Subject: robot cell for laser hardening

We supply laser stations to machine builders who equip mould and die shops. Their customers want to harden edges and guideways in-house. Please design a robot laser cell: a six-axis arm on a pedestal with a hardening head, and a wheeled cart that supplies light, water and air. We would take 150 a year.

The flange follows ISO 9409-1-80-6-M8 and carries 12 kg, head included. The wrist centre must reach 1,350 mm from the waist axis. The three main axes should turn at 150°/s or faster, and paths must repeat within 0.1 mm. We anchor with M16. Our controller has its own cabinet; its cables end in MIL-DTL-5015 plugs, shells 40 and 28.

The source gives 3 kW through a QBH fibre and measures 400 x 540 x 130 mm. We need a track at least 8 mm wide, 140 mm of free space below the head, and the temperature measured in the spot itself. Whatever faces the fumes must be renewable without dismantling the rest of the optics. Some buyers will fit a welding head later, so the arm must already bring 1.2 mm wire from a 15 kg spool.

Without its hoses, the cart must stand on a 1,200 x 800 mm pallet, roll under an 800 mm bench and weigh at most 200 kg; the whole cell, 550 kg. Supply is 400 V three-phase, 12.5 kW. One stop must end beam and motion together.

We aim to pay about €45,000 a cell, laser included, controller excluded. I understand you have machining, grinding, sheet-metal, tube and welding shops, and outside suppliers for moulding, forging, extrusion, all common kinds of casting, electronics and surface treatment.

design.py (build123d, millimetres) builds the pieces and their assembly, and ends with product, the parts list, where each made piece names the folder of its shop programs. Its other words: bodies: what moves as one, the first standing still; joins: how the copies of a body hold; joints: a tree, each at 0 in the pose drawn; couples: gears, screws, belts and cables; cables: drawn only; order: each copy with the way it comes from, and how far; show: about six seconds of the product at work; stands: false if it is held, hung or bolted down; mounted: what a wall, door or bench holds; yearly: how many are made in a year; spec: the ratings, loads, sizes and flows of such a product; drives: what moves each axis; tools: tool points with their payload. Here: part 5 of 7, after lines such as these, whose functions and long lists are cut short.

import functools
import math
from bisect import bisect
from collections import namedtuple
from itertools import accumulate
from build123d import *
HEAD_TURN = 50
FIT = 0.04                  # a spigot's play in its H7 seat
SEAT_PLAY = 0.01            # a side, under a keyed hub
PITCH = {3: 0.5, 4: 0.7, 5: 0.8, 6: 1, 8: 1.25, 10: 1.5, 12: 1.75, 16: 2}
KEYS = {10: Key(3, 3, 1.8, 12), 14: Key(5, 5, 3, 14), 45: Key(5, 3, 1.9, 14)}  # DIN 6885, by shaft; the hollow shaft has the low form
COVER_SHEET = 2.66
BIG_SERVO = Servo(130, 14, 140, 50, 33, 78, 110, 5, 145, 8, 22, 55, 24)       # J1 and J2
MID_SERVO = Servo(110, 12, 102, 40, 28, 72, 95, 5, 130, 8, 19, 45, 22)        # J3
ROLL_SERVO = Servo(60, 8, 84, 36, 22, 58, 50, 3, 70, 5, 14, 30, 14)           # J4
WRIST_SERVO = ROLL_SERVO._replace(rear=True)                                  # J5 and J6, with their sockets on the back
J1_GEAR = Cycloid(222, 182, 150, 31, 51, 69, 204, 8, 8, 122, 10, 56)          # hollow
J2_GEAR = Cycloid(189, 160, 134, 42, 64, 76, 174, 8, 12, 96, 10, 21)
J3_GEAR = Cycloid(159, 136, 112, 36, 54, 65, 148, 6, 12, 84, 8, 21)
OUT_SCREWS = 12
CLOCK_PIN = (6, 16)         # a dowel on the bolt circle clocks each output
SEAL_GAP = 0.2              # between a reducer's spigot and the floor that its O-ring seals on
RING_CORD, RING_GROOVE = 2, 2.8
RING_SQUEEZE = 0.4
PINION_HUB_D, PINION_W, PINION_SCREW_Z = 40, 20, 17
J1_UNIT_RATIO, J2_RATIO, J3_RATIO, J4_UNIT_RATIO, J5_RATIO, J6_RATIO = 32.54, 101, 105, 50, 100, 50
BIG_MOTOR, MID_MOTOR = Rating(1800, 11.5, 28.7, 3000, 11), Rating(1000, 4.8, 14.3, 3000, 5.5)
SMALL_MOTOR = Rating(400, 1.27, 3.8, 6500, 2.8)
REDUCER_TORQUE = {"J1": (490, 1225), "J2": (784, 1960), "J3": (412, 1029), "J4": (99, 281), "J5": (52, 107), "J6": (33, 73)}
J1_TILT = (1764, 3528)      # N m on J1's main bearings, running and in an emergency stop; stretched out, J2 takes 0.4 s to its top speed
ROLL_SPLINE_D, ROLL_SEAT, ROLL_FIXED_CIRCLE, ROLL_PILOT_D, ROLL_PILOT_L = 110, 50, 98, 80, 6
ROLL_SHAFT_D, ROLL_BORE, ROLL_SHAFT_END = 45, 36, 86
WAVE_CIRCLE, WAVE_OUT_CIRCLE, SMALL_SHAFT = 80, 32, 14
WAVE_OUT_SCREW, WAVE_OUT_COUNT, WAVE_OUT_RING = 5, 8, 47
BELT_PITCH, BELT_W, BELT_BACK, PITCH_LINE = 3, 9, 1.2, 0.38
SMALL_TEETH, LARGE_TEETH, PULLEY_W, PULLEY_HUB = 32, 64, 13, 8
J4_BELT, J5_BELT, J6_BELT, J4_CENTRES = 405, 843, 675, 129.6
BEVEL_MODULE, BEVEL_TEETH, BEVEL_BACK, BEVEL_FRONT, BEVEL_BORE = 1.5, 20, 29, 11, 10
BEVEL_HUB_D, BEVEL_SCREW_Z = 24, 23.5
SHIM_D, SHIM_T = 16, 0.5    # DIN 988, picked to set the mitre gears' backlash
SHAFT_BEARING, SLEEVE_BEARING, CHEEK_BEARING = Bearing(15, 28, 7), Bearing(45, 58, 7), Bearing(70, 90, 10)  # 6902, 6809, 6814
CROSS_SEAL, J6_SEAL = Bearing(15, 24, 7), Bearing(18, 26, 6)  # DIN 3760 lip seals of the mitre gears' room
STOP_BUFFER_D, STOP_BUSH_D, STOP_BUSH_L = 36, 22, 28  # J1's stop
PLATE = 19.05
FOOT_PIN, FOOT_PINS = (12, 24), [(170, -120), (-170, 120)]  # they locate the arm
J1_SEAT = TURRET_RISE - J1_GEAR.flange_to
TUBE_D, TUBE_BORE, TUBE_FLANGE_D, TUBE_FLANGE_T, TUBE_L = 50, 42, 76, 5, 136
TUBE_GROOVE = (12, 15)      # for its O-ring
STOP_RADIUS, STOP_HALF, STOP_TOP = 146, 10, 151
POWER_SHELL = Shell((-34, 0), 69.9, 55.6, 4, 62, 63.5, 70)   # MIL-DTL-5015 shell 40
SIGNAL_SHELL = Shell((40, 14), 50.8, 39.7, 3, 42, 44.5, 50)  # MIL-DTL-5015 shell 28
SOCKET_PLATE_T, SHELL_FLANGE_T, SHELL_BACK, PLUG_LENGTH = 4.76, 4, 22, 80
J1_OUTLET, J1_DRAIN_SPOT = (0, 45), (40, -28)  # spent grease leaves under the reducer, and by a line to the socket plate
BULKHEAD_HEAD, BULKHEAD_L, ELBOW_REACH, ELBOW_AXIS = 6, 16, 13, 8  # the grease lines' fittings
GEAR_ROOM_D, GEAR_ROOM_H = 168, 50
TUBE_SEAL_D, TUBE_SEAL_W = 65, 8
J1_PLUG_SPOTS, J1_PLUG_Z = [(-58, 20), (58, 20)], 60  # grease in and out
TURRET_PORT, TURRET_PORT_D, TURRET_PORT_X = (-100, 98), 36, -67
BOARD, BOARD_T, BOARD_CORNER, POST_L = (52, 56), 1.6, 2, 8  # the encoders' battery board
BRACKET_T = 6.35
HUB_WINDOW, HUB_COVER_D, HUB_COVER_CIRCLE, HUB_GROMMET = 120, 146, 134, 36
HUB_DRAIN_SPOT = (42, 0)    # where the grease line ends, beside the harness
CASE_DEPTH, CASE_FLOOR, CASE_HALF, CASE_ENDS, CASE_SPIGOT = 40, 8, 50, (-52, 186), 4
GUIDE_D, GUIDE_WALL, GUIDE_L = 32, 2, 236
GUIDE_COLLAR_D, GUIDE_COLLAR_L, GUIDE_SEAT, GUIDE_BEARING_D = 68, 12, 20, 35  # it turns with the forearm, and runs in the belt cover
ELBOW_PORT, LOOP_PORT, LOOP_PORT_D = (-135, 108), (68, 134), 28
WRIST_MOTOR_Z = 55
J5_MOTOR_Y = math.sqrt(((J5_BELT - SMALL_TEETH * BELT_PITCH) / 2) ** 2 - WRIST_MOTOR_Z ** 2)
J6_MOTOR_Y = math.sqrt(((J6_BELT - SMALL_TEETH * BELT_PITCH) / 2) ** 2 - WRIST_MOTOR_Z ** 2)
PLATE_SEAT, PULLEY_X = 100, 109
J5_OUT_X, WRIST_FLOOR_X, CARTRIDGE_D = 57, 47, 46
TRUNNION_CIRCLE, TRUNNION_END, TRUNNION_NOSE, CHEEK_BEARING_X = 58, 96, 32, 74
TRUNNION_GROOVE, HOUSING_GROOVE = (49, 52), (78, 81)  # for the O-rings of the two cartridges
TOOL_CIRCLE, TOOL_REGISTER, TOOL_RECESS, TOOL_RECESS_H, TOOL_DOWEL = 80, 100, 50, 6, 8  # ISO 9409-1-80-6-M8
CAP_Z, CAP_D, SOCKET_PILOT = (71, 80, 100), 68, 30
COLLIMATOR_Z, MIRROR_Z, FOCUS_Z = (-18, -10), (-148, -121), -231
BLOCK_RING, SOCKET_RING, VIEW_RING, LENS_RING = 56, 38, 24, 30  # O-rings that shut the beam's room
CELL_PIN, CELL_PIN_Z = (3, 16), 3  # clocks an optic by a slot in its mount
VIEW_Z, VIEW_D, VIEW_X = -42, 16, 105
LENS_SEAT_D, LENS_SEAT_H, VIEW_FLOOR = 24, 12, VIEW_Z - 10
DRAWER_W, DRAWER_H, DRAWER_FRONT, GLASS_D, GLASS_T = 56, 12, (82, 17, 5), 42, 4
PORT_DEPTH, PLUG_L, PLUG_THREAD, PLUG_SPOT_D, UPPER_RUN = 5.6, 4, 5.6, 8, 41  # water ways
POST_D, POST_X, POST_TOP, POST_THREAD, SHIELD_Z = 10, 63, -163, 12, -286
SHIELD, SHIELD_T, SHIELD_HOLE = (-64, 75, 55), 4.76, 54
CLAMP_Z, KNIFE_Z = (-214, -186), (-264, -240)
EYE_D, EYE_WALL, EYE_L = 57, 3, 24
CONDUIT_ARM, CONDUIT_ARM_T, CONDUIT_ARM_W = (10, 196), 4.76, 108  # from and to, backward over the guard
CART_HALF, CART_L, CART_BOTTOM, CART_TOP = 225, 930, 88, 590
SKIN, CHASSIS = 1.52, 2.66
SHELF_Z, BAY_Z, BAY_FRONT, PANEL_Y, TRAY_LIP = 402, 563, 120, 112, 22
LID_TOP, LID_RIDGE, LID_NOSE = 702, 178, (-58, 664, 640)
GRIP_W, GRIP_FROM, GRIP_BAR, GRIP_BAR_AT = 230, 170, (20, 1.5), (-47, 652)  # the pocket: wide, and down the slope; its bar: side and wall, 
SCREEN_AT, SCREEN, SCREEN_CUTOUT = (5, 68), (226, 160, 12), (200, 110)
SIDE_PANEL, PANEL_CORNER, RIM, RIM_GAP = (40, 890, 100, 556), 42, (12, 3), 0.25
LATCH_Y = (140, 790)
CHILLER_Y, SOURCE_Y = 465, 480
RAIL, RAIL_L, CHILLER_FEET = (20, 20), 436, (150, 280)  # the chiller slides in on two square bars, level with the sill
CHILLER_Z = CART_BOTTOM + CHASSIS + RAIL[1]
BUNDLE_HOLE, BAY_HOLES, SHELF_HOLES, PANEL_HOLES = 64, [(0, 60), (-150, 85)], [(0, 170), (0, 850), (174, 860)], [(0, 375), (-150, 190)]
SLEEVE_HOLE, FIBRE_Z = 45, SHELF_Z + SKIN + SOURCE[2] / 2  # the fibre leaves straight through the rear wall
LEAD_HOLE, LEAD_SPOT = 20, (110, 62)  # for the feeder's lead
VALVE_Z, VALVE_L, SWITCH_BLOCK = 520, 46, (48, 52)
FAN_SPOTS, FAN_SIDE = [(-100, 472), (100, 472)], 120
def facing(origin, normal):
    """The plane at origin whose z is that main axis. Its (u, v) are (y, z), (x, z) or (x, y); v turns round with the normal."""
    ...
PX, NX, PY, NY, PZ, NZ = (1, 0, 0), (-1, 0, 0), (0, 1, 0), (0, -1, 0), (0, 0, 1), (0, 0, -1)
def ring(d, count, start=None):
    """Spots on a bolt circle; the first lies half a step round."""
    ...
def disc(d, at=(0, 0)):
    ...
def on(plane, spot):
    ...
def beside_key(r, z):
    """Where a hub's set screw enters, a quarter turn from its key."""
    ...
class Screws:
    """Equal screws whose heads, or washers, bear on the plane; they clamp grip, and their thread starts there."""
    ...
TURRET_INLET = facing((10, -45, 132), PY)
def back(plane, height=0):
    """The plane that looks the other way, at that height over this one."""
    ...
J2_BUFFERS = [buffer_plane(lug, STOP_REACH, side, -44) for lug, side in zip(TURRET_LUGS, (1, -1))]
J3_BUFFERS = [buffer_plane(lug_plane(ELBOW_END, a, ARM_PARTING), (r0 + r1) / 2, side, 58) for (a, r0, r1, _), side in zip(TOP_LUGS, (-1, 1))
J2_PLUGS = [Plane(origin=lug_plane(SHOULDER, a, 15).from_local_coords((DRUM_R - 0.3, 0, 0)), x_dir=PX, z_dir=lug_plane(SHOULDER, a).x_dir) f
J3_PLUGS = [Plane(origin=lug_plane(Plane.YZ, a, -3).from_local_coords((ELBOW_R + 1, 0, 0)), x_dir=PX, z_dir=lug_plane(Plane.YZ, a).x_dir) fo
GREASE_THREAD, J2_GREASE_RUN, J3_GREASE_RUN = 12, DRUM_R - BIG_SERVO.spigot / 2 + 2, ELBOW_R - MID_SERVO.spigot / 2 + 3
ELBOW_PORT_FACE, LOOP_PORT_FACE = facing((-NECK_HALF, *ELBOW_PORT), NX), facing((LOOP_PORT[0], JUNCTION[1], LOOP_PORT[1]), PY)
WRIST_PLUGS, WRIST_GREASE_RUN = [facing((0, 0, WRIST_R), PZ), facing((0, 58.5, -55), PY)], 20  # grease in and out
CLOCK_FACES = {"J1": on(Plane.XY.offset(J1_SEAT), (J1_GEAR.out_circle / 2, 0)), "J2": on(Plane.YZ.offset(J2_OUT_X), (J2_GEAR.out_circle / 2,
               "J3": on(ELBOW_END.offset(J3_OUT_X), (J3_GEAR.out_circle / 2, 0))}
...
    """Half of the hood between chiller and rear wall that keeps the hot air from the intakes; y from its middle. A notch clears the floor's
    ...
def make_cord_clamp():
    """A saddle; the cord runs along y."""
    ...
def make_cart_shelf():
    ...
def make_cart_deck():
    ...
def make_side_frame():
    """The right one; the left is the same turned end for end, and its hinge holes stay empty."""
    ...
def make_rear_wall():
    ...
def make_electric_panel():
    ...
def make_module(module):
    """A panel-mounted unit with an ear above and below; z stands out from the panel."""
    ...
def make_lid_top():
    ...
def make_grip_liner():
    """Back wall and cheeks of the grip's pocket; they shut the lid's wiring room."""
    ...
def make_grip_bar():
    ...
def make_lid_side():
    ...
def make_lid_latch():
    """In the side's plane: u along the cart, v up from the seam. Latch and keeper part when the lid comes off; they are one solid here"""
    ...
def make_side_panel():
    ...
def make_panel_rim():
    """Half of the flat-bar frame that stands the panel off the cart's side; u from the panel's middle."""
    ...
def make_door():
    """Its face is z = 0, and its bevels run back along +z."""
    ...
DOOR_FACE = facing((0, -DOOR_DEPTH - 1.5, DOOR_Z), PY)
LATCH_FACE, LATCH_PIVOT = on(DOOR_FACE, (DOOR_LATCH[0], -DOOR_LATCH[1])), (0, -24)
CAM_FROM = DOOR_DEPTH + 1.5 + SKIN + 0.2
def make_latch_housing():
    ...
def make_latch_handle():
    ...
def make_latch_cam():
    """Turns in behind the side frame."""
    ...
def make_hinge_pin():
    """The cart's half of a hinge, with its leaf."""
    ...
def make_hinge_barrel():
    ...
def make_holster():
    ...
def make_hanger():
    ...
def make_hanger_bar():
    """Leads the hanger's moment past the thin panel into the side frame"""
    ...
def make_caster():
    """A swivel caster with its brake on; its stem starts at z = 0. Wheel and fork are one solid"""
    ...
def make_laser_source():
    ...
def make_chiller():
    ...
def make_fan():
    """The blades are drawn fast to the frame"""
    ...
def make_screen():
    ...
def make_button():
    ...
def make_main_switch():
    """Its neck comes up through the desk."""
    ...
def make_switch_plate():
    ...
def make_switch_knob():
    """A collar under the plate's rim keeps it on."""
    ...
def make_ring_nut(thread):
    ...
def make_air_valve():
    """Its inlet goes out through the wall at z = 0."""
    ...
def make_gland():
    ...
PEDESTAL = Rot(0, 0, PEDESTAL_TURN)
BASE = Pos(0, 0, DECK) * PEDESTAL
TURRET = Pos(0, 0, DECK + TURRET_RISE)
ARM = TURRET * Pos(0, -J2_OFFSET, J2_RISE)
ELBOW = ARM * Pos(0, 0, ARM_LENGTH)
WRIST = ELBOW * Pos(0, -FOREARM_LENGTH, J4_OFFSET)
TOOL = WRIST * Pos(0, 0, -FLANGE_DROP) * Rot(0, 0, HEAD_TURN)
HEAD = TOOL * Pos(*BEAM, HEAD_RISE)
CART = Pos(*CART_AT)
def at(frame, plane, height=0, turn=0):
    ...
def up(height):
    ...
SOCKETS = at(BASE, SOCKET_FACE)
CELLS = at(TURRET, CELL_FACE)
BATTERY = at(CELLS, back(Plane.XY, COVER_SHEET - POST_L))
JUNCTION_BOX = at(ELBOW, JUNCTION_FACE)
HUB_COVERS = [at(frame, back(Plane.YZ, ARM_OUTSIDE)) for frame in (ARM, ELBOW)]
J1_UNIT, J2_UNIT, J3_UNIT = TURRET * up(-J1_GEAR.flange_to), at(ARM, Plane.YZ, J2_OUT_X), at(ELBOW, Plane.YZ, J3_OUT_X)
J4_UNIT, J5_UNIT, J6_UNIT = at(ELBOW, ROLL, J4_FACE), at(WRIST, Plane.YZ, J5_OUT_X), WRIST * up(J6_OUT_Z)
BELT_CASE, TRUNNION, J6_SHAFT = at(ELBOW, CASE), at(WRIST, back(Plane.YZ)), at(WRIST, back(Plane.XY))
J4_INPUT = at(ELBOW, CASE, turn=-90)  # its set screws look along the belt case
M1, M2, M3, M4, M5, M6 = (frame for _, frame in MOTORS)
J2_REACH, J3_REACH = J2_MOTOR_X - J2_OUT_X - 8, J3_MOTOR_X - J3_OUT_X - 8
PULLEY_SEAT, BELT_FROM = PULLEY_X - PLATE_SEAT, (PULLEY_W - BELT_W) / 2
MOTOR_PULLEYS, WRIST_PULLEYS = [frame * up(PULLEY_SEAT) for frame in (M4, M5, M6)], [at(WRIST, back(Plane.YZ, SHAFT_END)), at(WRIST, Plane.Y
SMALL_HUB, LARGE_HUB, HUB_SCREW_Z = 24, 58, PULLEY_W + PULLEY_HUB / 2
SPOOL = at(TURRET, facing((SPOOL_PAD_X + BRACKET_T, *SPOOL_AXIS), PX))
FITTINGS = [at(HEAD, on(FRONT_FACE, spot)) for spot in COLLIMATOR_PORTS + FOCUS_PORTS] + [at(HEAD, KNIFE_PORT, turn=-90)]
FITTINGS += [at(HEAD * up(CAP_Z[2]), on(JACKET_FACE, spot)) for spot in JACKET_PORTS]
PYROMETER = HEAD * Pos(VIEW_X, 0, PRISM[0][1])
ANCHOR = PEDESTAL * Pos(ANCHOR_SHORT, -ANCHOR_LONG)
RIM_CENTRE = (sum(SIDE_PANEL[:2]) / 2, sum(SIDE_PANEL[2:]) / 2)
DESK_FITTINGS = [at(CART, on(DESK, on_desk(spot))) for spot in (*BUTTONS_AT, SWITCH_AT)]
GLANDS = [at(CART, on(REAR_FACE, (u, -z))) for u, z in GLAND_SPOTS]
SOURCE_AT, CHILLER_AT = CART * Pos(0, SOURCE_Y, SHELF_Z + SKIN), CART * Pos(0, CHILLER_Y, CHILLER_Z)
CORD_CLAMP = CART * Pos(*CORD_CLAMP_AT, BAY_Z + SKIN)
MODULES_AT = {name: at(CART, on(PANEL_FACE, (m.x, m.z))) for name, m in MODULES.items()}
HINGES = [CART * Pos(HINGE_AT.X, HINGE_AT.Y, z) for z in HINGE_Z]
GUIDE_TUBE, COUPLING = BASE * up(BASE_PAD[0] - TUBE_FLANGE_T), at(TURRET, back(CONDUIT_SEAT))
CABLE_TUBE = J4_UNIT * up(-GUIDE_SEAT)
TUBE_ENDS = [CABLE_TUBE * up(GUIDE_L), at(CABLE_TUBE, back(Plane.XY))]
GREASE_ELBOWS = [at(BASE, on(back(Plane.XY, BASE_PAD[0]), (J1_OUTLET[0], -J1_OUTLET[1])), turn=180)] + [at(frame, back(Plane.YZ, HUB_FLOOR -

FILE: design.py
BULKHEADS = [(SOCKETS * Pos(*J1_DRAIN_SPOT, SOCKET_PLATE_T), SOCKET_PLATE_T)] + [(frame * Pos(*HUB_DRAIN_SPOT, COVER_SHEET), COVER_SHEET) for frame in HUB_COVERS]
HARNESS_PORTS = [at(TURRET, facing((TURRET_PORT_X, *TURRET_PORT), NX)), at(ELBOW, ELBOW_PORT_FACE)]
CART_HOLES = {"Cart shelf": [CART * Pos(*spot, SHELF_Z + SKIN) for spot in SHELF_HOLES], "Cart deck": [CART * Pos(*spot, BAY_Z + SKIN) for spot in BAY_HOLES],
              "Electric panel": [at(CART, on(PANEL_FACE, spot)) for spot in PANEL_HOLES]}
SLEEVE_EXIT, VALVE = at(CART, on(REAR_FACE, (0, -FIBRE_Z))), at(CART, on(REAR_FACE, (0, -VALVE_Z)), -SKIN)
# The earth studs, by the sheet that each is welded to
EARTHS = {"Electric panel-1": at(CART, on(PANEL_FACE, (-60, 170))), "Door-1": at(CART, on(DOOR_FACE, (170, 20)), SKIN),
          "Lid top-1": at(CART, facing((-110, 260, LID_TOP - SKIN), NZ)),
          "Side panel-1": at(CART, facing((PANEL_OUT - SKIN, 200, 160), NX), turn=90), "Side panel-2": at(CART, facing((SKIN - PANEL_OUT, 200, 160), PX), turn=90),
          "Socket plate-1": at(SOCKETS, on(back(Plane.XY), (8, -36)), turn=90)}
CLIPS = {"Electric panel-1": at(CART, on(PANEL_FACE, (50, 165)), turn=-90), "Door-1": at(CART, on(DOOR_FACE, (170, 100)), SKIN)}

SCREWS = {
    "Foot screw": (FOOT_SCREWS, BASE), "J1 output screw": (J1_OUT_SCREWS, BASE), "Guide tube screw": (TUBE_SCREWS, BASE),
    "Socket plate screw": (SOCKET_PLATE_SCREWS, BASE),

    "Socket screw": (SOCKET_SCREWS[POWER_SHELL], SOCKETS), "Signal socket screw": (SOCKET_SCREWS[SIGNAL_SHELL], SOCKETS),
    "J1 case screw": (J1_CASE_SCREWS, TURRET), "J1 stop screw": (J1_STOP_SCREW, TURRET),
    "J1 motor screw": (J1_MOTOR_SCREWS, TURRET), "J2 case screw": (J2_CASE_SCREWS, TURRET), "J2 motor screw": (J2_MOTOR_SCREWS, TURRET),
    "Cell cover screw": (CELL_COVER_SCREWS, TURRET),
    "Board screw": (BOARD_SCREWS, CELLS), "Spool bracket screw": (SPOOL_BRACKET_SCREWS, TURRET), "J2 output screw": (J2_OUT_SCREWS, ARM),
    "J3 output screw": (J3_OUT_SCREWS, ARM),
    "Hub cover screw": (HUB_COVER_SCREWS, ARM), "J2 input screw": (Screws(6, 50, Plane.XY.offset(J2_REACH), [(0, 0)], 0), M2),
    "J3 input screw": (Screws(6, 45, Plane.XY.offset(J3_REACH), [(0, 0)], 0), M3),
    "J3 case screw": (J3_CASE_SCREWS, ELBOW), "J3 motor screw": (J3_MOTOR_SCREWS, ELBOW), "J4 fixed screw": (J4_FIXED_SCREWS, ELBOW),
    "Belt case screw": (CASE_SCREWS, ELBOW),
    "Belt cover screw": (CASE_COVER_SCREWS, BELT_CASE), "J4 plate screw": (J4_PLATE_SCREWS, BELT_CASE), "J4 motor screw": (SMALL_MOTOR_SCREWS, M4),
    "Junction screw": (JUNCTION_SCREWS, ELBOW),
    "Plug block screw": (PLUG_BLOCK_SCREWS, JUNCTION_BOX), "Deck screw": (DECK_SCREWS, ELBOW), "Feeder screw": (FEEDER_SCREWS, ELBOW),
    "Gearbox screw": (GEARBOX_SCREWS, ELBOW), "J4 output screw": (J4_OUT_SCREWS, WRIST),
    "J5 case screw": (J5_CASE_SCREWS, WRIST), "J5 motor screw": (SMALL_MOTOR_SCREWS, M5), "J6 motor screw": (SMALL_MOTOR_SCREWS, M6),
    "J5 plate screw": (PLATE_SCREWS[1], WRIST),
    "J6 plate screw": (PLATE_SCREWS[-1], WRIST), "Left cover screw": (COVER_SCREWS[1], WRIST), "Right cover screw": (COVER_SCREWS[-1], WRIST),
    "J5 output screw": (J5_OUT_SCREWS, WRIST),
    "Trunnion screw": (TRUNNION_SCREWS, WRIST), "J6 case screw": (J6_CASE_SCREWS, WRIST), "J6 output screw": (J6_OUT_SCREWS, TOOL), "Tool screw": (TOOL_SCREWS, TOOL),
    "Head arm screw": (HEAD_ARM_SCREWS, HEAD), "Collimator back screw": (BLOCK_SCREWS["collimator"], HEAD), "Mirror back screw": (BLOCK_SCREWS["mirror"], HEAD),
    "Focus back screw": (BLOCK_SCREWS["focus"], HEAD),
    "Cap screw": (CAP_SCREWS, HEAD), "Fibre socket screw": (SOCKET_FLANGE_SCREWS, HEAD), "Collimator screw": (COLLIMATOR_SCREWS, HEAD),
    "Prism screw": (PRISM_SCREWS, HEAD), "Sole screw": (SOLE_SCREWS, HEAD),
    "Drawer screw": (DRAWER_SCREWS, HEAD), "Clamp screw": (CLAMP_SCREWS, HEAD), "Shield screw": (SHIELD_SCREW, HEAD), "Right panel screw": (PANEL_SCREWS[1], CART),
    "Left panel screw": (PANEL_SCREWS[-1], CART),
    "Right latch screw": (LATCH_SCREWS[1], CART), "Left latch screw": (LATCH_SCREWS[-1], CART), "Holster screw": (HOLSTER_SCREWS, CART),
    "Hanger screw": (HANGER_SCREWS, CART), "Module screw": (MODULE_SCREWS, CART),
    "Chiller screw": (CHILLER_SCREWS, CART), "Source screw": (SOURCE_SCREWS, CART), "Fan screw": (FAN_SCREWS, CART), "Screen screw": (SCREEN_SCREWS, CART),
    "Focus screw": (FOCUS_SCREWS, HEAD), "Front screw": (FRONT_SCREW, HEAD), "Holder screw": (HOLDER_SCREWS, HEAD), "Sleeve clamp screw": (SLEEVE_CLAMP_SCREWS, HEAD),
    "Mast plate screw": (MAST_PLATE_SCREWS, ELBOW), "Lid screw": (LID_SCREWS, CART), "Cord clamp screw": (CORD_CLAMP_SCREWS, CART),
    "Hinge screw": (HINGE_SCREWS, CART), "Cam screw": (Screws(5, 10, Plane.XY.offset(CAM_FROM + 3), [LATCH_PIVOT], 3, "ISO7380"), at(CART, LATCH_FACE))}


def radial(frame, tip, z, length):
    """Where a set screw stands whose tip bears at that radius."""
    return at(frame, facing((tip + length, 0, z), PX))


def on_shaft(frame, tip, z, length):
    """The same for a keyed hub, whose set screw only keeps it from sliding."""
    return at(frame, beside_key(tip + length, z))


# size, length, places
SET_SCREWS = {
    "Pulley set screw": (4, 5, [on_shaft(frame, SMALL_SHAFT / 2 - play, HUB_SCREW_Z, 5) for frame, play in zip(MOTOR_PULLEYS + WRIST_PULLEYS, (0, 0, 0, 0, SEAT_PLAY))]),
    "Bevel set screw": (4, 6, [on_shaft(frame, BEVEL_BORE / 2 - SEAT_PLAY, BEVEL_SCREW_Z, 6) for frame in (TRUNNION, J6_SHAFT)]),
    "Coupling set screw": (4, 5, [on_shaft(J6_SHAFT, SMALL_SHAFT / 2, COUPLING_SCREW_Z, 5)]),
    "Sleeve set screw": (5, 6, [on_shaft(J4_INPUT, ROLL_SHAFT_D / 2 - play, z, 6) for z, play in ((SLEEVE_SCREW_Z, 0), (J4_PULLEY_Z + HUB_SCREW_Z, SEAT_PLAY))]),
    "Pinion set screw": (5, 6, [radial(M1, key_of(BIG_SERVO)[1], PINION_SCREW_Z, 6)]),
    "Grease plug": (8, 10, [at(TURRET, plane) for plane in J2_PLUGS] + [at(ELBOW, plane) for plane in J3_PLUGS] + [TURRET * Pos(*spot, J1_PLUG_Z)
        for spot in J1_PLUG_SPOTS] + [at(WRIST, plane) for plane in WRIST_PLUGS]),
    "Outlet plug": (8, 10, [frame * up(BULKHEAD_HEAD) for frame, _ in BULKHEADS]),
    "Post set screw": (5, 6, [radial(HEAD, POST_X + POST_D / 2 - 0.02, sum(z) / 2, 6) for z in (CLAMP_Z, KNIFE_Z)]),
    "Lens set screw": (5, 16, [radial(PYROMETER, (LENS_SEAT_D - FIT) / 2, -LENS_SEAT_H / 2, 16)]),
    "Water plug": (6, PLUG_L, [at(HEAD, plane) for plane in (*CROSS_WAY, UPPER_WAY)])}


def screws(name):
    if name in SET_SCREWS:
        d, length, places = SET_SCREWS[name]
        return [place * make_set_screw(d, length) for place in places]
    return SCREWS[name][0].copies(SCREWS[name][1])


def seated_ring(frame, mean, face):
    return frame * up(face - (RING_CORD - RING_SQUEEZE) / 2) * make_o_ring(mean)


if __name__ == "__main__":
    assembly = Compound(children=[
        PEDESTAL * make_floor_plate(),  # Floor plate-1
        PEDESTAL * up(PLATE) * make_column(),  # Column-1
        BASE * make_top_plate(),  # Top plate-1
        ANCHOR * up(70) * make_stud(16, 70),  # Anchor stud-1
        ANCHOR * up(PLATE) * make_nut(16),  # Anchor nut-1
        BASE * make_base(),  # Base-1
        *[BASE * Pos(*spot, -FOOT_PIN[1] / 2) * make_dowel(*FOOT_PIN) for spot in FOOT_PINS],  # Foot dowel
        GUIDE_TUBE * make_guide_tube(),  # Guide tube-1
        GUIDE_TUBE * up(sum(TUBE_GROOVE) / 2) * make_o_ring(TUBE_D - RING_CORD),  # Tube ring-1
        SOCKETS * make_socket_plate(),  # Socket plate-1
        SOCKETS * Pos(*POWER_SHELL.at, SOCKET_PLATE_T) * make_socket(POWER_SHELL),  # Socket-1
        SOCKETS * Pos(*SIGNAL_SHELL.at, SOCKET_PLATE_T) * make_socket(SIGNAL_SHELL),  # Signal socket-1
        *[frame * make_grease_elbow() for frame in GREASE_ELBOWS],  # Grease elbow
        *[frame * make_grease_bulkhead() for frame, _ in BULKHEADS],  # Grease bulkhead
        *[at(frame, CLOCK_FACES[axis], -CLOCK_PIN[1] / 2) * make_dowel(*CLOCK_PIN) for axis, frame in (("J1", BASE), ("J2", ARM), ("J3", ARM))],  # Output dowel

        TURRET * make_turret(),  # Turret-1
        TURRET * up(GEAR_ROOM_H) * make_tube(TUBE_SEAL_D, TUBE_D, TUBE_SEAL_W),  # Tube seal-1
        TURRET * Pos(0, -STOP_RADIUS, -STOP_BUSH_L) * make_tube(STOP_BUSH_D, 16.5, STOP_BUSH_L),  # J1 buffer bush-1
        TURRET * Pos(0, -STOP_RADIUS, 1 - STOP_BUSH_L) * make_tube(STOP_BUFFER_D, STOP_BUSH_D, STOP_BUSH_L - 2),  # J1 buffer-1
        J1_UNIT * cycloid_case(J1_GEAR),  # J1 reducer case-1
        BASE * up(J1_SEAT) * cycloid_carrier(J1_GEAR),  # J1 reducer carrier-1
        J1_UNIT * make_centre_gear(),  # J1 centre gear-1
        M1 * make_j1_pinion(),  # J1 pinion-1
        seated_ring(J1_UNIT, cycloid_ring(J1_GEAR), J1_GEAR.length + SEAL_GAP),  # J1 reducer ring-1
        seated_ring(at(BASE * up(J1_SEAT), back(Plane.XY)), output_ring(J1_GEAR), 0),  # J1 output ring-1
        *[frame * servo_stator(BIG_SERVO) for frame in (M1, M2)],  # Big servo stator
        *[frame * servo_brake(BIG_SERVO) for frame in (M1, M2)],  # Big servo brake
        *[frame * servo_encoder(BIG_SERVO) for frame in (M1, M2)],  # Big servo encoder
        *[frame * servo_rotor(BIG_SERVO) for frame in (M1, M2)],  # Big servo rotor
        *[seated_ring(frame, servo_ring(BIG_SERVO), 0) for frame in (M1, M2)],  # Big servo ring
        CELLS * make_cell_cover(),  # Cell cover-1
        *[BATTERY * Pos(*spot, -POST_L) * make_tube(4.2, 3, POST_L) for spot in BOARD_SCREWS.spots],  # Standoff
        BATTERY * make_battery_board(),  # Battery board-1
        *[at(TURRET, plane) * make_buffer() for plane in J2_BUFFERS],  # J2 buffer

        ARM * make_lower_arm(),  # Lower arm-1
        J2_UNIT * cycloid_case(J2_GEAR),  # J2 reducer case-1
        J2_UNIT * cycloid_carrier(J2_GEAR),  # J2 reducer carrier-1
        M2 * input_gear(BIG_SERVO, J2_REACH),  # J2 input gear-1
        seated_ring(J2_UNIT, cycloid_ring(J2_GEAR), J2_GEAR.length + SEAL_GAP),  # J2 reducer ring-1
        seated_ring(at(J2_UNIT, back(Plane.XY)), output_ring(J2_GEAR), 0),  # J2 output ring-1
        *[frame * make_hub_cover() for frame in HUB_COVERS],  # Hub cover
        *[frame * up(COVER_SHEET) * make_grommet(HUB_GROMMET, COVER_SHEET) for frame in HUB_COVERS],  # Hub grommet
        *[frame * make_bush(HUB_GROMMET, harness_holes()) for frame in HARNESS_PORTS],  # Harness bush
        at(TURRET, TURRET_INLET) * make_bush(TURRET_PORT_D),  # Inlet bush-1
        at(ELBOW, LOOP_PORT_FACE) * make_bush(LOOP_PORT_D),  # Loop bush-1
        *[at(ARM, plane) * make_buffer() for plane in J3_BUFFERS],  # J3 buffer
        *J2_OUT_SCREWS.washers(ARM),  # J2 output washer
        *J3_OUT_SCREWS.washers(ARM),  # J3 output washer

        ELBOW * make_elbow_housing(),  # Elbow housing-1
        J3_UNIT * cycloid_case(J3_GEAR),  # J3 reducer case-1
        J3_UNIT * cycloid_carrier(J3_GEAR),  # J3 reducer carrier-1
        M3 * input_gear(MID_SERVO, J3_REACH),  # J3 input gear-1
        seated_ring(J3_UNIT, cycloid_ring(J3_GEAR), J3_GEAR.length + SEAL_GAP),  # J3 reducer ring-1
        seated_ring(at(J3_UNIT, back(Plane.XY)), output_ring(J3_GEAR), 0),  # J3 output ring-1
        M3 * servo_stator(MID_SERVO),  # J3 servo stator-1
        M3 * servo_brake(MID_SERVO),  # J3 servo brake-1
        M3 * servo_encoder(MID_SERVO),  # J3 servo encoder-1
        M3 * servo_rotor(MID_SERVO),  # J3 servo rotor-1
        seated_ring(M3, servo_ring(MID_SERVO), 0),  # J3 servo ring-1
        JUNCTION_BOX * make_junction_cover(),  # Junction cover-1
        JUNCTION_BOX * make_plug_block(),  # Plug block-1

        J4_UNIT * make_roll_spline(),  # J4 circular spline-1
        J4_UNIT * make_roll_flexspline(),  # J4 flexspline-1
        J4_UNIT * Rot(0, 0, -90) * make_roll_generator(),  # J4 wave generator-1
        J4_INPUT * make_roll_sleeve(),  # Roll sleeve-1
        BELT_CASE * up(SLEEVE_SHOULDER) * inner_ring(SLEEVE_BEARING, floating=True),  # Sleeve bearing inner-1
        BELT_CASE * up(SLEEVE_SHOULDER) * outer_ring(SLEEVE_BEARING, floating=True),  # Sleeve bearing outer-1
        BELT_CASE * make_belt_case(),  # Belt case-1
        BELT_CASE * up(CASE_DEPTH) * make_belt_cover(),  # Belt cover-1
        BELT_CASE * up(CASE_DEPTH + COVER_SHEET) * make_tube_bearing(),  # Tube bearing-1
        CABLE_TUBE * make_wrist_cable_tube(),  # Wrist cable tube-1
        CABLE_TUBE * make_tube_collar(),  # Tube collar-1
        J4_INPUT * up(SLEEVE_KEY_Z) * make_key(SLEEVE_BEARING.bore),  # Sleeve key-1
        *[frame * make_tube_bush() for frame in TUBE_ENDS],  # Tube bush
        J4_INPUT * up(J4_PULLEY_Z) * make_pulley(LARGE_TEETH, SLEEVE_BEARING.bore, LARGE_HUB, 5, (True, False)),  # Large pulley-1
        *[frame * make_pulley(SMALL_TEETH, SMALL_SHAFT, SMALL_HUB, 4) for frame in MOTOR_PULLEYS],  # Motor pulley
        *[frame * make_pulley(SMALL_TEETH, SMALL_SHAFT, SMALL_HUB, 4, (False, True)) for frame in WRIST_PULLEYS],  # Wrist pulley
        BELT_CASE * up(J4_PULLEY_Z + BELT_FROM) * make_belt(LARGE_TEETH, (J4_CENTRES, 0), SMALL_TEETH),  # J4 belt-1
        *[frame * make_motor_plate() for frame in (M4, M5, M6)],  # Motor plate
        M4 * servo_stator(ROLL_SERVO),  # J4 servo stator-1
        M4 * servo_brake(ROLL_SERVO),  # J4 servo brake-1
        M4 * servo_encoder(ROLL_SERVO),  # J4 servo encoder-1
        M4 * servo_rotor(ROLL_SERVO),  # J4 servo rotor-1

        WRIST * make_forearm(),  # Forearm-1
        WRIST * make_left_cover(),  # Left cover-1
        WRIST * make_right_cover(),  # Right cover-1
        *[frame * servo_stator(WRIST_SERVO) for frame in (M5, M6)],  # Wrist servo stator
        *[frame * servo_brake(WRIST_SERVO) for frame in (M5, M6)],  # Wrist servo brake
        *[frame * servo_encoder(WRIST_SERVO) for frame in (M5, M6)],  # Wrist servo encoder
        *[frame * servo_rotor(WRIST_SERVO) for frame in (M5, M6)],  # Wrist servo rotor
        at(WRIST, Plane.YZ, PULLEY_X + BELT_FROM) * make_belt(SMALL_TEETH, (J5_MOTOR_Y, WRIST_MOTOR_Z), SMALL_TEETH),  # J5 belt-1
        at(WRIST, Plane.YZ, BELT_FROM - SHAFT_END) * make_belt(SMALL_TEETH, (J6_MOTOR_Y, WRIST_MOTOR_Z), SMALL_TEETH),  # J6 belt-1
        J5_UNIT * make_wave_case(),  # J5 circular spline-1
        J5_UNIT * make_wave_output(sealed=True),  # J5 flexspline-1
        seated_ring(at(J5_UNIT, back(Plane.XY)), WAVE_OUT_RING, 0),  # J5 output ring-1
        J5_UNIT * make_wave_generator(),  # J5 wave generator-1

        WRIST * make_wrist_body(),  # Wrist body-1
        TRUNNION * make_trunnion(),  # Trunnion-1
        TRUNNION * up(CHEEK_BEARING_X) * inner_ring(CHEEK_BEARING, floating=True),  # Cheek bearing inner-1
        TRUNNION * up(CHEEK_BEARING_X) * outer_ring(CHEEK_BEARING, floating=True),  # Cheek bearing outer-1
        TRUNNION * make_cross_shaft(),  # Cross shaft-1
        TRUNNION * up(TRUNNION_END) * make_spacer(),  # Spacer-1
        *[frame * inner_ring(SHAFT_BEARING) for frame in (TRUNNION * up(TRUNNION_NOSE), TRUNNION * up(TRUNNION_END - SHAFT_BEARING.width), J6_SHAFT * up(BEVEL_BACK))],  # Shaft bearing inner
        *[frame * outer_ring(SHAFT_BEARING) for frame in (TRUNNION * up(TRUNNION_NOSE), TRUNNION * up(TRUNNION_END - SHAFT_BEARING.width), J6_SHAFT * up(BEVEL_BACK))],  # Shaft bearing outer
        *[frame * make_bevel() for frame in (TRUNNION, J6_SHAFT)],  # Mitre gear

        *[frame * up(BEVEL_BACK - SHIM_T) * make_tube(SHIM_D, BEVEL_BORE, SHIM_T) for frame in (TRUNNION, J6_SHAFT)],  # Mitre shim
        *[frame * up(GEAR_KEY_Z) * make_key(BEVEL_BORE) for frame in (TRUNNION, J6_SHAFT)],  # Mitre key
        TRUNNION * up(PULLEY_KEY_Z) * make_key(SMALL_SHAFT),  # Pulley key-1
        TRUNNION * up(CROSS_SEAL_FROM) * make_lip_seal(CROSS_SEAL),  # Cross shaft seal-1
        J6_SHAFT * up(J6_SEAL_FROM) * make_lip_seal(J6_SEAL),  # J6 shaft seal-1
        *[frame * up(sum(span) / 2) * make_o_ring(CARTRIDGE_D - RING_CORD) for frame, span in ((TRUNNION, TRUNNION_GROOVE), (J6_SHAFT, HOUSING_GROOVE))],  # Cartridge ring
        J6_SHAFT * make_j6_shaft(),  # J6 shaft-1
        J6_SHAFT * make_j6_housing(),  # J6 housing-1
        J6_UNIT * make_wave_case(),  # J6 circular spline-1
        J6_UNIT * Rot(0, 0, HEAD_TURN) * make_wave_output(),  # J6 flexspline-1
        J6_UNIT * make_wave_generator(),  # J6 wave generator-1
        TOOL * make_tool_flange(),  # Tool flange-1

        TOOL * Pos(*TOOL_DOWEL_AT, -10) * make_dowel(TOOL_DOWEL, 20),  # Tool dowel-1
        TOOL * make_head_arm(),  # Head arm-1
        HEAD * make_back_plate(),  # Back plate-1
        HEAD * make_head_cap(),  # Head cap-1
        HEAD * make_collimator_block(),  # Collimator block-1
        HEAD * make_mirror_block(),  # Mirror block-1
        HEAD * make_focus_block(),  # Focus block-1
        HEAD * up(FOCUS_Z - COVER_SHEET) * make_head_sole(),  # Head sole-1
        HEAD * make_glass_drawer(),  # Glass drawer-1
        HEAD * up(GLASS_TOP) * make_stud(GLASS_D - 0.1, GLASS_T),  # Cover glass-1
        seated_ring(HEAD, GLASS_D - RING_CORD, DRAWER_ROOF),  # Glass ring-1
        HEAD * up(COLLIMATING_Z) * make_lens_cell(),  # Collimating lens-1
        HEAD * up(HOMOGENISER_Z) * make_lens_cell(clocked=True),  # Homogeniser-1
        HEAD * up(FOCUSING_Z) * make_lens_cell(),  # Focusing lens-1
        HEAD * up(SPLITTER_Z) * make_beam_splitter(),  # Beam splitter-1
        *[at(HEAD, plane, -CELL_PIN[1]) * make_dowel(*CELL_PIN) for plane in PIN_FACES.values()],  # Optic pin
        *[seated_ring(HEAD, BLOCK_RING, z) for z in (MIRROR_Z[0], COLLIMATOR_Z[0], CAP_Z[0])],  # Block ring
        seated_ring(HEAD, SOCKET_RING, CAP_Z[2]),  # Fibre socket ring-1
        seated_ring(at(HEAD, VIEW_FACE), VIEW_RING, 0),  # Prism ring-1
        seated_ring(PYROMETER, LENS_RING, 0),  # Lens ring-1
        HEAD * make_sleeve_holder(),  # Sleeve holder-1
        HEAD * make_sleeve_clamp(),  # Sleeve clamp-1
        *[at(HEAD, plane) * make_cable_tie() for plane in ARCH_PLANES[:2]],  # Cable tie
        HEAD * up(CAP_Z[2]) * make_fibre_socket(),  # Fibre socket-1
        HEAD * make_prism_housing(),  # Prism housing-1
        HEAD * Pos(VIEW_X, 0, VIEW_FLOOR) * make_fold_mirror(),  # Fold mirror-1
        PYROMETER * make_pyrometer_lens(),  # Pyrometer lens-1
        PYROMETER * make_pyrometer(),  # Pyrometer-1
        *[frame * make_fitting() for frame in FITTINGS],  # Fitting
        HEAD * make_post_clamp(),  # Post clamp-1
        HEAD * Pos(POST_X, 0) * make_shield_post(),  # Shield post-1
        HEAD * make_air_knife(),  # Air knife-1
        HEAD * up(SHIELD_Z - SHIELD_T) * make_shield(),  # Shield-1

        ELBOW * make_mast_deck(),  # Mast deck-1
        ELBOW * make_mast_foot(),  # Mast foot-1
        ELBOW * make_mast_plate(),  # Mast plate-1
        ELBOW * make_mast(),  # Mast-1
        at(ELBOW, Plane(origin=MAST_END, z_dir=MAST_WAY)) * make_mast_plug(),  # Mast plug-1
        at(ELBOW, EYE) * make_mast_eye(),  # Mast eye-1
        at(ELBOW, EYE, EYE_L) * make_grommet(EYE_D - 2 * EYE_WALL, EYE_L),  # Eye grommet-1
        ELBOW * make_feeder_block(),  # Feeder block-1
        ELBOW * make_feeder_motor(),  # Feeder motor-1
        TURRET * make_spool_bracket(),  # Spool bracket-1
        TURRET * make_conduit_arm(),  # Conduit arm-1
        COUPLING * make_conduit_coupling(),  # Conduit coupling-1
        *[frame * make_ring_nut(16) for frame in (COUPLING * up(-CONDUIT_ARM_T - 6), VALVE * up(SKIN), *(seat * up(-t - 6) for seat, t in BULKHEADS))],  # Bulkhead nut
        SPOOL * make_spool_guard(),  # Spool guard-1
        SPOOL * make_spool_spindle(),  # Spool spindle-1
        at(SPOOL, back(Plane.XY, -BRACKET_T - CONDUIT_ARM_T)) * make_lock_nut(12),  # Spindle nut-1
        SPOOL * make_spool_hub(),  # Spool hub-1
        SPOOL * up(SPOOL_FROM) * make_spool(),  # Spool-1
        SPOOL * up(SPOOL_FROM + 6) * make_wire_coil(),  # Wire coil-1
        SPOOL * up(HUB_THREAD[0]) * make_spool_nut(),  # Spool nut-1

        CART * make_cart_floor(),  # Cart floor-1
        CART * make_cart_shelf(),  # Cart shelf-1
        CART * make_cart_deck(),  # Cart deck-1
        *[frame * make_side_frame() for frame in (CART, CART * Pos(0, CART_L) * Rot(0, 0, 180))],  # Side frame
        CART * make_rear_wall(),  # Rear wall-1
        CART * make_electric_panel(),  # Electric panel-1
        *[CART * Pos(*spot, CART_BOTTOM) * Rot(0, 0, -25) * make_caster() for spot in CASTER_SPOTS],  # Caster
        *[CART * Pos(*spot, CART_BOTTOM + CHASSIS) * make_lock_nut(12) for spot in CASTER_SPOTS],  # Caster nut
        CHILLER_AT * make_chiller(),  # Chiller-1
        *[at(CART, facing((-RAIL_L / 2, CHILLER_Y + v * CHILLER_FEET[1], CHILLER_Z - RAIL[1] / 2), PX)) * make_chiller_rail() for v in (-1, 1)],  # Chiller rail
        *[CART * Pos(0, CART_L - DUCT_L / 2) * Rot(0, 0, turn) * make_air_duct() for turn in (0, 180)],  # Air duct
        CORD_CLAMP * make_cord_clamp(),  # Cord clamp-1
        SOURCE_AT * make_laser_source(),  # Laser source-1
        *[at(CART, on(REAR_FACE, (u, -z)), -SKIN) * make_fan() for u, z in FAN_SPOTS],  # Fan
        *[frame * make_gland() for frame in GLANDS],  # Gland
        *[frame * up(-SKIN - 6) * make_ring_nut(32) for frame in GLANDS],  # Gland nut
        *[frame * make_grommet(BUNDLE_HOLE, SKIN) for frames in CART_HOLES.values() for frame in frames],  # Cart grommet
        CART * Pos(*LEAD_SPOT, CART_BOTTOM + CHASSIS) * make_grommet(LEAD_HOLE, CHASSIS, disc(6)),  # Lead grommet-1
        SLEEVE_EXIT * make_grommet(SLEEVE_HOLE, SKIN),  # Sleeve grommet-1
        VALVE * make_air_valve(),  # Air valve-1
        *[frame * make_earth_stud() for frame in EARTHS.values()],  # Earth stud
        *[frame * make_earth_lug() for frame in EARTHS.values()],  # Earth lug
        *[frame * up(2) * make_lock_nut(5) for frame in EARTHS.values()],  # Earth nut
        *[frame * make_cable_clip() for frame in CLIPS.values()],  # Cable clip
        MODULES_AT["Breaker"] * make_module(MODULES["Breaker"]),  # Breaker-1
        MODULES_AT["Contactor"] * make_module(MODULES["Contactor"]),  # Contactor-1
        MODULES_AT["Power supply"] * make_module(MODULES["Power supply"]),  # Power supply-1
        MODULES_AT["Safety relay"] * make_module(MODULES["Safety relay"]),  # Safety relay-1
        MODULES_AT["Laser control"] * make_module(MODULES["Laser control"]),  # Laser control-1
        MODULES_AT["Terminal strip"] * make_module(MODULES["Terminal strip"]),  # Terminal strip-1
        MODULES_AT["Link terminal"] * make_module(MODULES["Link terminal"]),  # Link terminal-1
        CART * make_lid_top(),  # Lid top-1
        CART * make_grip_liner(),  # Grip liner-1
        at(CART, facing((SKIN - GRIP_W / 2, *GRIP_BAR_AT), PX)) * make_grip_bar(),  # Grip bar-1
        *[CART * Pos(x, 0) * make_lid_side() for x in (INNER, -CART_HALF)],  # Lid side
        *[at(CART, facing((side * CART_HALF, y, CART_TOP), (side, 0, 0)), turn=90 - 90 * side) * make_lid_latch() for side in (1, -1) for y in LATCH_Y],  # Lid latch
        at(CART, on(DESK, on_desk(SCREEN_AT))) * make_screen(),  # Screen-1
        *[frame * make_button() for frame in DESK_FITTINGS[:2]],  # Button
        DESK_FITTINGS[2] * make_main_switch(),  # Main switch-1
        DESK_FITTINGS[2] * make_switch_plate(),  # Main switch plate-1
        DESK_FITTINGS[2] * make_switch_knob(),  # Main switch knob-1
        *[frame * up(-SKIN - 6) * make_ring_nut(22) for frame in DESK_FITTINGS[:2]],  # Button nut
        *[CART * Pos(x, 0) * make_side_panel() for x in (PANEL_OUT - SKIN, -PANEL_OUT)],  # Side panel
        *[at(CART, facing((x, *RIM_CENTRE), PX), turn=turn) * make_panel_rim() for x in (CART_HALF, -CART_HALF - RIM[0]) for turn in (0, 180)],  # Panel rim
        CART * make_holster(),  # Holster-1
        CART * make_hanger(),  # Hanger-1
        *[CART * Pos(CART_HALF + RIM[0] / 2, y, HANGER_BAR_Z[0]) * make_hanger_bar() for y, _ in HANGER_SPOTS[::2]],  # Hanger bar
        *[at(CART, facing((PANEL_OUT + CHASSIS, *spot), PX)) * make_lock_nut(5) for spot in HANGER_SPOTS],  # Hanger nut
        at(CART, DOOR_FACE) * make_door(),  # Door-1
        at(CART, LATCH_FACE) * make_latch_housing(),  # Latch housing-1
        at(CART, LATCH_FACE) * make_latch_handle(),  # Latch handle-1
        at(CART, LATCH_FACE) * make_latch_cam(),  # Latch cam-1
        *[frame * make_hinge_pin() for frame in HINGES],  # Hinge pin
        *[frame * make_hinge_barrel() for frame in HINGES],  # Hinge barrel

        *screws("Foot screw"),  # Foot screw
        *screws("J1 output screw"),  # J1 output screw
        *screws("Guide tube screw"),  # Guide tube screw
        *screws("Socket plate screw"),  # Socket plate screw
        *screws("Socket screw"),  # Socket screw
        *screws("Signal socket screw"),  # Signal socket screw
        *screws("J1 case screw"),  # J1 case screw
        *screws("J1 stop screw"),  # J1 stop screw
        *screws("J1 motor screw"),  # J1 motor screw
        *screws("J2 case screw"),  # J2 case screw
        *screws("J2 motor screw"),  # J2 motor screw
        *screws("Cell cover screw"),  # Cell cover screw
        *screws("Board screw"),  # Board screw
        *screws("Spool bracket screw"),  # Spool bracket screw
        *screws("J2 output screw"),  # J2 output screw
        *screws("J3 output screw"),  # J3 output screw
        *screws("Hub cover screw"),  # Hub cover screw
        *screws("J2 input screw"),  # J2 input screw
        *screws("J3 input screw"),  # J3 input screw
        *screws("J3 case screw"),  # J3 case screw
        *screws("J3 motor screw"),  # J3 motor screw
        *screws("J4 fixed screw"),  # J4 fixed screw
        *screws("Belt case screw"),  # Belt case screw
        *screws("Belt cover screw"),  # Belt cover screw
        *screws("J4 plate screw"),  # J4 plate screw
        *screws("J4 motor screw"),  # J4 motor screw
        *screws("Junction screw"),  # Junction screw
        *screws("Plug block screw"),  # Plug block screw
        *screws("Deck screw"),  # Deck screw
        *screws("Feeder screw"),  # Feeder screw
        *screws("Gearbox screw"),  # Gearbox screw
        *screws("J4 output screw"),  # J4 output screw
        *screws("J5 case screw"),  # J5 case screw
        *screws("J5 motor screw"),  # J5 motor screw
        *screws("J6 motor screw"),  # J6 motor screw
        *screws("J5 plate screw"),  # J5 plate screw
        *screws("J6 plate screw"),  # J6 plate screw
        *screws("Left cover screw"),  # Left cover screw
        *screws("Right cover screw"),  # Right cover screw
        *screws("J5 output screw"),  # J5 output screw
        *screws("Trunnion screw"),  # Trunnion screw
        *screws("J6 case screw"),  # J6 case screw
        *screws("J6 output screw"),  # J6 output screw
        *screws("Tool screw"),  # Tool screw
        *screws("Head arm screw"),  # Head arm screw
        *screws("Collimator back screw"),  # Collimator back screw
        *screws("Mirror back screw"),  # Mirror back screw
        *screws("Focus back screw"),  # Focus back screw
        *screws("Cap screw"),  # Cap screw
        *screws("Fibre socket screw"),  # Fibre socket screw
        *screws("Collimator screw"),  # Collimator screw
        *screws("Prism screw"),  # Prism screw
        *screws("Sole screw"),  # Sole screw
        *screws("Drawer screw"),  # Drawer screw
        *screws("Clamp screw"),  # Clamp screw
        *screws("Shield screw"),  # Shield screw
        *screws("Right panel screw"),  # Right panel screw
        *screws("Left panel screw"),  # Left panel screw
        *screws("Right latch screw"),  # Right latch screw
        *screws("Left latch screw"),  # Left latch screw
        *screws("Holster screw"),  # Holster screw
        *screws("Hanger screw"),  # Hanger screw
        *screws("Module screw"),  # Module screw
        *screws("Chiller screw"),  # Chiller screw
        *screws("Source screw"),  # Source screw
        *screws("Fan screw"),  # Fan screw
        *screws("Screen screw"),  # Screen screw
        *screws("Focus screw"),  # Focus screw
        *screws("Front screw"),  # Front screw
        *screws("Holder screw"),  # Holder screw
        *screws("Sleeve clamp screw"),  # Sleeve clamp screw
        *screws("Mast plate screw"),  # Mast plate screw
        *screws("Lid screw"),  # Lid screw
        *screws("Cord clamp screw"),  # Cord clamp screw
        *screws("Hinge screw"),  # Hinge screw
        *screws("Cam screw"),  # Cam screw
        *screws("Pulley set screw"),  # Pulley set screw
        *screws("Bevel set screw"),  # Bevel set screw
        *screws("Coupling set screw"),  # Coupling set screw
        *screws("Sleeve set screw"),  # Sleeve set screw
        *screws("Pinion set screw"),  # Pinion set screw
        *screws("Grease plug"),  # Grease plug
        *screws("Outlet plug"),  # Outlet plug
        *screws("Post set screw"),  # Post set screw
        *screws("Lens set screw"),  # Lens set screw
        *screws("Water plug"),  # Water plug
    ])


# ======================================================================== Pieces
ORANGE, BLACK, RED, CREAM, ANODISED = "#f2592b paint", "#17171a paint", "#b3122a paint", "#c9c0ae paint", "#26272b anodised"
MOTOR_BLACK, STEEL, RUBBER = "#1b1b1d paint", "steel", "black rubber"
S235, SHEET, BAR, A356, C45 = "mild steel S235", "steel DC01", "aluminium 6061-T6", "aluminium A356", "steel C45"


def made(material, finish, *names):
    return {name: {"folder": name.lower().replace(" ", "_"), "material": material, "finish": finish} for name in names}


def threads(plane, spots, d, depth, male=False, pitch=None):
    return [{"male": male, "d": d, "pitch": pitch or PITCH[d], "from": list(plane.from_local_coords((*spot, 0))), "to": list(plane.from_local_coords((*spot, -depth)))}
            for spot in spots]


def bought(name, finish, grams, thread_list=None, material=None, **more):
    return {"bought": name, "finish": finish, "grams": grams, **({"threads": thread_list} if thread_list else {}), **({"material": material} if material else {}), **more}


def servo_parts(name, servo, rating, grams, body=MOTOR_BLACK):
    end = threads(Plane.XY.offset(servo.shaft_l), [(0, 0)], 6, 16) if servo.frame > 100 else None
    label = f"AC servo motor {rating.watts} W, {rating.rated} N m, 220 V {rating.amperes} A, to {rating.rpm} rpm, frame {servo.frame}, keyed shaft, 24 V brake, absolute encoder with 2.5 V backup"
    return {f"{name} stator": bought(label, body, round(0.56 * grams)), f"{name} brake": bought(label, MOTOR_BLACK, round(0.17 * grams)),
            f"{name} encoder": bought(label, "black plastic", round(0.04 * grams)), f"{name} rotor": bought(label, STEEL, round(0.23 * grams), end)}


def o_ring(mean):
    return {"bought": f"ORING {mean - RING_CORD}x{RING_CORD}", "material": "rubber NBR"}


def cycloid_parts(axis, gear, kind, grams, feed):
    label = f"cycloidal reducer, flange {gear.flange}, {kind}, {REDUCER_TORQUE[axis][0]} N m, with main bearings and seal"
    return {f"{axis} reducer case": bought(label, "blackened steel", round(0.42 * grams)), f"{axis} {feed[0]}": bought(label, STEEL, feed[1]),
            f"{axis} reducer carrier": bought(label, STEEL, round(0.58 * grams), threads(back(Plane.XY), ring(gear.out_circle, OUT_SCREWS), gear.out_screw, 20)),
            f"{axis} reducer ring": o_ring(cycloid_ring(gear)), f"{axis} output ring": o_ring(output_ring(gear))}


def wave_parts(axis, ratio):
    label = f"strain wave reducer, size 20, {ratio}:1, with input shaft and crossed-roller bearing"
    return {f"{axis} circular spline": bought(label, "blackened steel", 760), f"{axis} wave generator": bought(label, STEEL, 180),
            f"{axis} flexspline": bought(label, STEEL, 340, threads(back(Plane.XY), ring(WAVE_OUT_CIRCLE, WAVE_OUT_COUNT), WAVE_OUT_SCREW, 12))}


def hub_thread(hub, bore, z, d):
    return threads(beside_key(hub / 2, z), [(0, 0)], d, (hub - bore) / 2)


ROLL_UNIT = f"strain wave reducer, size 32, hollow, {J4_UNIT_RATIO}:1, with crossed-roller bearing"
STOP_UNIT = f"polyurethane buffer {STOP_BUFFER_D} x {STOP_BUSH_L}, bonded to a steel bush for M16"
SPOOL_HOLDER = "spool holder with friction brake"
LATCH_UNIT, HINGE_UNIT, SWITCH_UNIT = "quarter-turn cam latch with key lock and detent", "lift-off hinge 14 x 50, barrel to weld on", "red and yellow handle for a main switch, with its ring nut"
FEED_UNIT = "four-roll wire feed unit for 0.8 to 1.6 wire, with worm gear motor 24 V 80 W"
PIECES = {
    **made("cast iron", BLACK, "Base"), **made("ductile iron", ORANGE, "Turret"),
    **made(A356, ORANGE, "Lower arm", "Elbow housing", "Forearm", "Left cover", "Right cover", "Wrist body"),
    **made(S235, BLACK, "Floor plate", "Column", "Top plate", "Mast deck", "Mast foot", "Mast", "Mast eye", "Spool bracket", "Conduit arm", "Socket plate", "Hanger bar",
           "Sleeve holder", "Grip bar", "Chiller rail"),
    **made(S235, RED, "Panel rim"),
    **made(SHEET, BLACK, "Cell cover", "Mast plate", "Head sole", "Cart floor", "Cart shelf", "Cart deck", "Side frame", "Rear wall", "Electric panel", "Lid top",
           "Lid side", "Holster", "Hanger", "Grip liner", "Air duct"),
    **made(SHEET, ORANGE, "Hub cover", "Junction cover", "Belt cover"), **made(SHEET, RED, "Side panel"), **made(SHEET, CREAM, "Door"),
    **made(S235, "zinc steel", "Wrist cable tube"),
    **made(C45, "blackened steel", "Guide tube", "Roll sleeve", "Trunnion", "Cross shaft", "J6 shaft", "Spacer", "Shield post"),
    **made("case-hardening steel 16MnCr5", STEEL, "J1 pinion"), **made(C45, "nickel steel", "Tool flange"),
    **made(BAR, ORANGE, "Belt case", "J6 housing"), **made(BAR, "aluminium", "Motor plate", "Head arm", "Tube collar"), **made(BAR, "#1d5fa8 anodised", "Glass drawer"),
    **made("copper", "copper", "Shield"),
    **made(BAR, ANODISED, "Back plate", "Head cap", "Collimator block", "Mirror block", "Focus block", "Prism housing", "Post clamp", "Air knife"),
    **made("FR4", "green plastic", "Battery board"),

    **servo_parts("Big servo", BIG_SERVO, BIG_MOTOR, 10000), **servo_parts("J3 servo", MID_SERVO, MID_MOTOR, 6000),
    **servo_parts("J4 servo", ROLL_SERVO, SMALL_MOTOR, 1750, "aluminium"), **servo_parts("Wrist servo", WRIST_SERVO, SMALL_MOTOR, 1750),
    "Big servo ring": o_ring(servo_ring(BIG_SERVO)), "J3 servo ring": o_ring(servo_ring(MID_SERVO)), "Tube ring": o_ring(TUBE_D - RING_CORD),
    **cycloid_parts("J1", J1_GEAR, f"hollow, {J1_UNIT_RATIO}:1, tilt {J1_TILT[0]} N m ({J1_TILT[1]} in a stop)", 14600, ("centre gear", 2500)),
    **cycloid_parts("J2", J2_GEAR, f"{J2_RATIO}:1", 9300, ("input gear", 320)),
    **cycloid_parts("J3", J3_GEAR, f"{J3_RATIO}:1", 6300, ("input gear", 290)),
    "J4 circular spline": bought(ROLL_UNIT, "blackened steel", 1300, threads(Plane.XY.offset(ROLL_SEAT), ring(ROLL_FIXED_CIRCLE, 8), 5, 14)),
    "J4 flexspline": bought(ROLL_UNIT, STEEL, 1350), "J4 wave generator": bought(ROLL_UNIT, STEEL, 550), **wave_parts("J5", J5_RATIO), **wave_parts("J6", J6_RATIO),
    **{name: bought(f"timing pulley HTD 3M, {SMALL_TEETH} teeth, bore {SMALL_SHAFT} with keyway, {sides}", "aluminium", 30, hub_thread(SMALL_HUB, SMALL_SHAFT, HUB_SCREW_Z, 4))
       for name, sides in (("Motor pulley", "two flanges"), ("Wrist pulley", "one flange"))},
    "Large pulley": bought(f"timing pulley HTD 3M, {LARGE_TEETH} teeth, bore {SLEEVE_BEARING.bore} with keyway, one flange", "aluminium", 75,
                           hub_thread(LARGE_HUB, SLEEVE_BEARING.bore, HUB_SCREW_Z, 5)),
    **{f"{axis} belt": bought(f"timing belt HTD {length}-3M-{BELT_W}", RUBBER, length // 45, material="rubber CR")
       for axis, length in (("J4", J4_BELT), ("J5", J5_BELT), ("J6", J6_BELT))},
    "Mitre gear": bought(f"spiral mitre gear, module {BEVEL_MODULE}, {BEVEL_TEETH} teeth, with keyway, hardened and ground, sold in pairs", STEEL, 55,
                         hub_thread(BEVEL_HUB_D, BEVEL_BORE, BEVEL_SCREW_Z, 4)),
    "Mitre shim": bought(f"shim ring DIN 988 {BEVEL_BORE} x {SHIM_D} x {SHIM_T}", STEEL, 0.5, material="steel"),
    **{name: bought("parallel key DIN 6885 A {0.wide} x {0.high} x {0.length}".format(KEYS[d]), STEEL, grams, material="steel")
       for name, d, grams in (("Mitre key", BEVEL_BORE, 1), ("Pulley key", SMALL_SHAFT, 3), ("Sleeve key", SLEEVE_BEARING.bore, 2))},
    **{name: bought("radial shaft seal {} x {} x {}".format(*seal), RUBBER, 4, material="rubber FKM") for name, seal in (("Cross shaft seal", CROSS_SEAL), ("J6 shaft seal", J6_SEAL))},
    "Cartridge ring": o_ring(CARTRIDGE_D - RING_CORD), "J5 output ring": o_ring(WAVE_OUT_RING),
    "Tube bearing": bought(f"clip bearing {GUIDE_D} x {GUIDE_BEARING_D} for sheet, split", "black plastic", 1, material="acetal (POM)"),
    "Grease elbow": bought("push-in elbow M8 for 6 grease line", "nickel brass", 12, threads(Plane.XY, [(0, 0)], 8, 7, True), "brass"),
    "Grease bulkhead": bought("bulkhead union M16 x 1, push-in 6 to M8", "nickel brass", 30,
                              threads(Plane.XY, [(0, 0)], 16, BULKHEAD_L, True, 1) + threads(Plane.XY.offset(BULKHEAD_HEAD), [(0, 0)], 8, GREASE_THREAD), "brass"),
    "Foot dowel": {"bought": "ISO2338 {}x{}".format(*FOOT_PIN)}, "Output dowel": {"bought": "ISO2338 {}x{}".format(*CLOCK_PIN)},
    "J2 output washer": {"bought": f"ISO7089 M{J2_GEAR.out_screw}"}, "J3 output washer": {"bought": f"ISO7089 M{J3_GEAR.out_screw}"},
    **{f"Shaft bearing {part}": {"bought": "BEARING 6902"} for part in ("inner", "outer")},
    **{f"{name} bearing {part}": bought(f"sealed ball bearing {size}-2RS", STEEL, grams * share // 5)
       for name, size, grams in (("Sleeve", 6809, 40), ("Cheek", 6814, 135)) for part, share in (("inner", 2), ("outer", 3))},
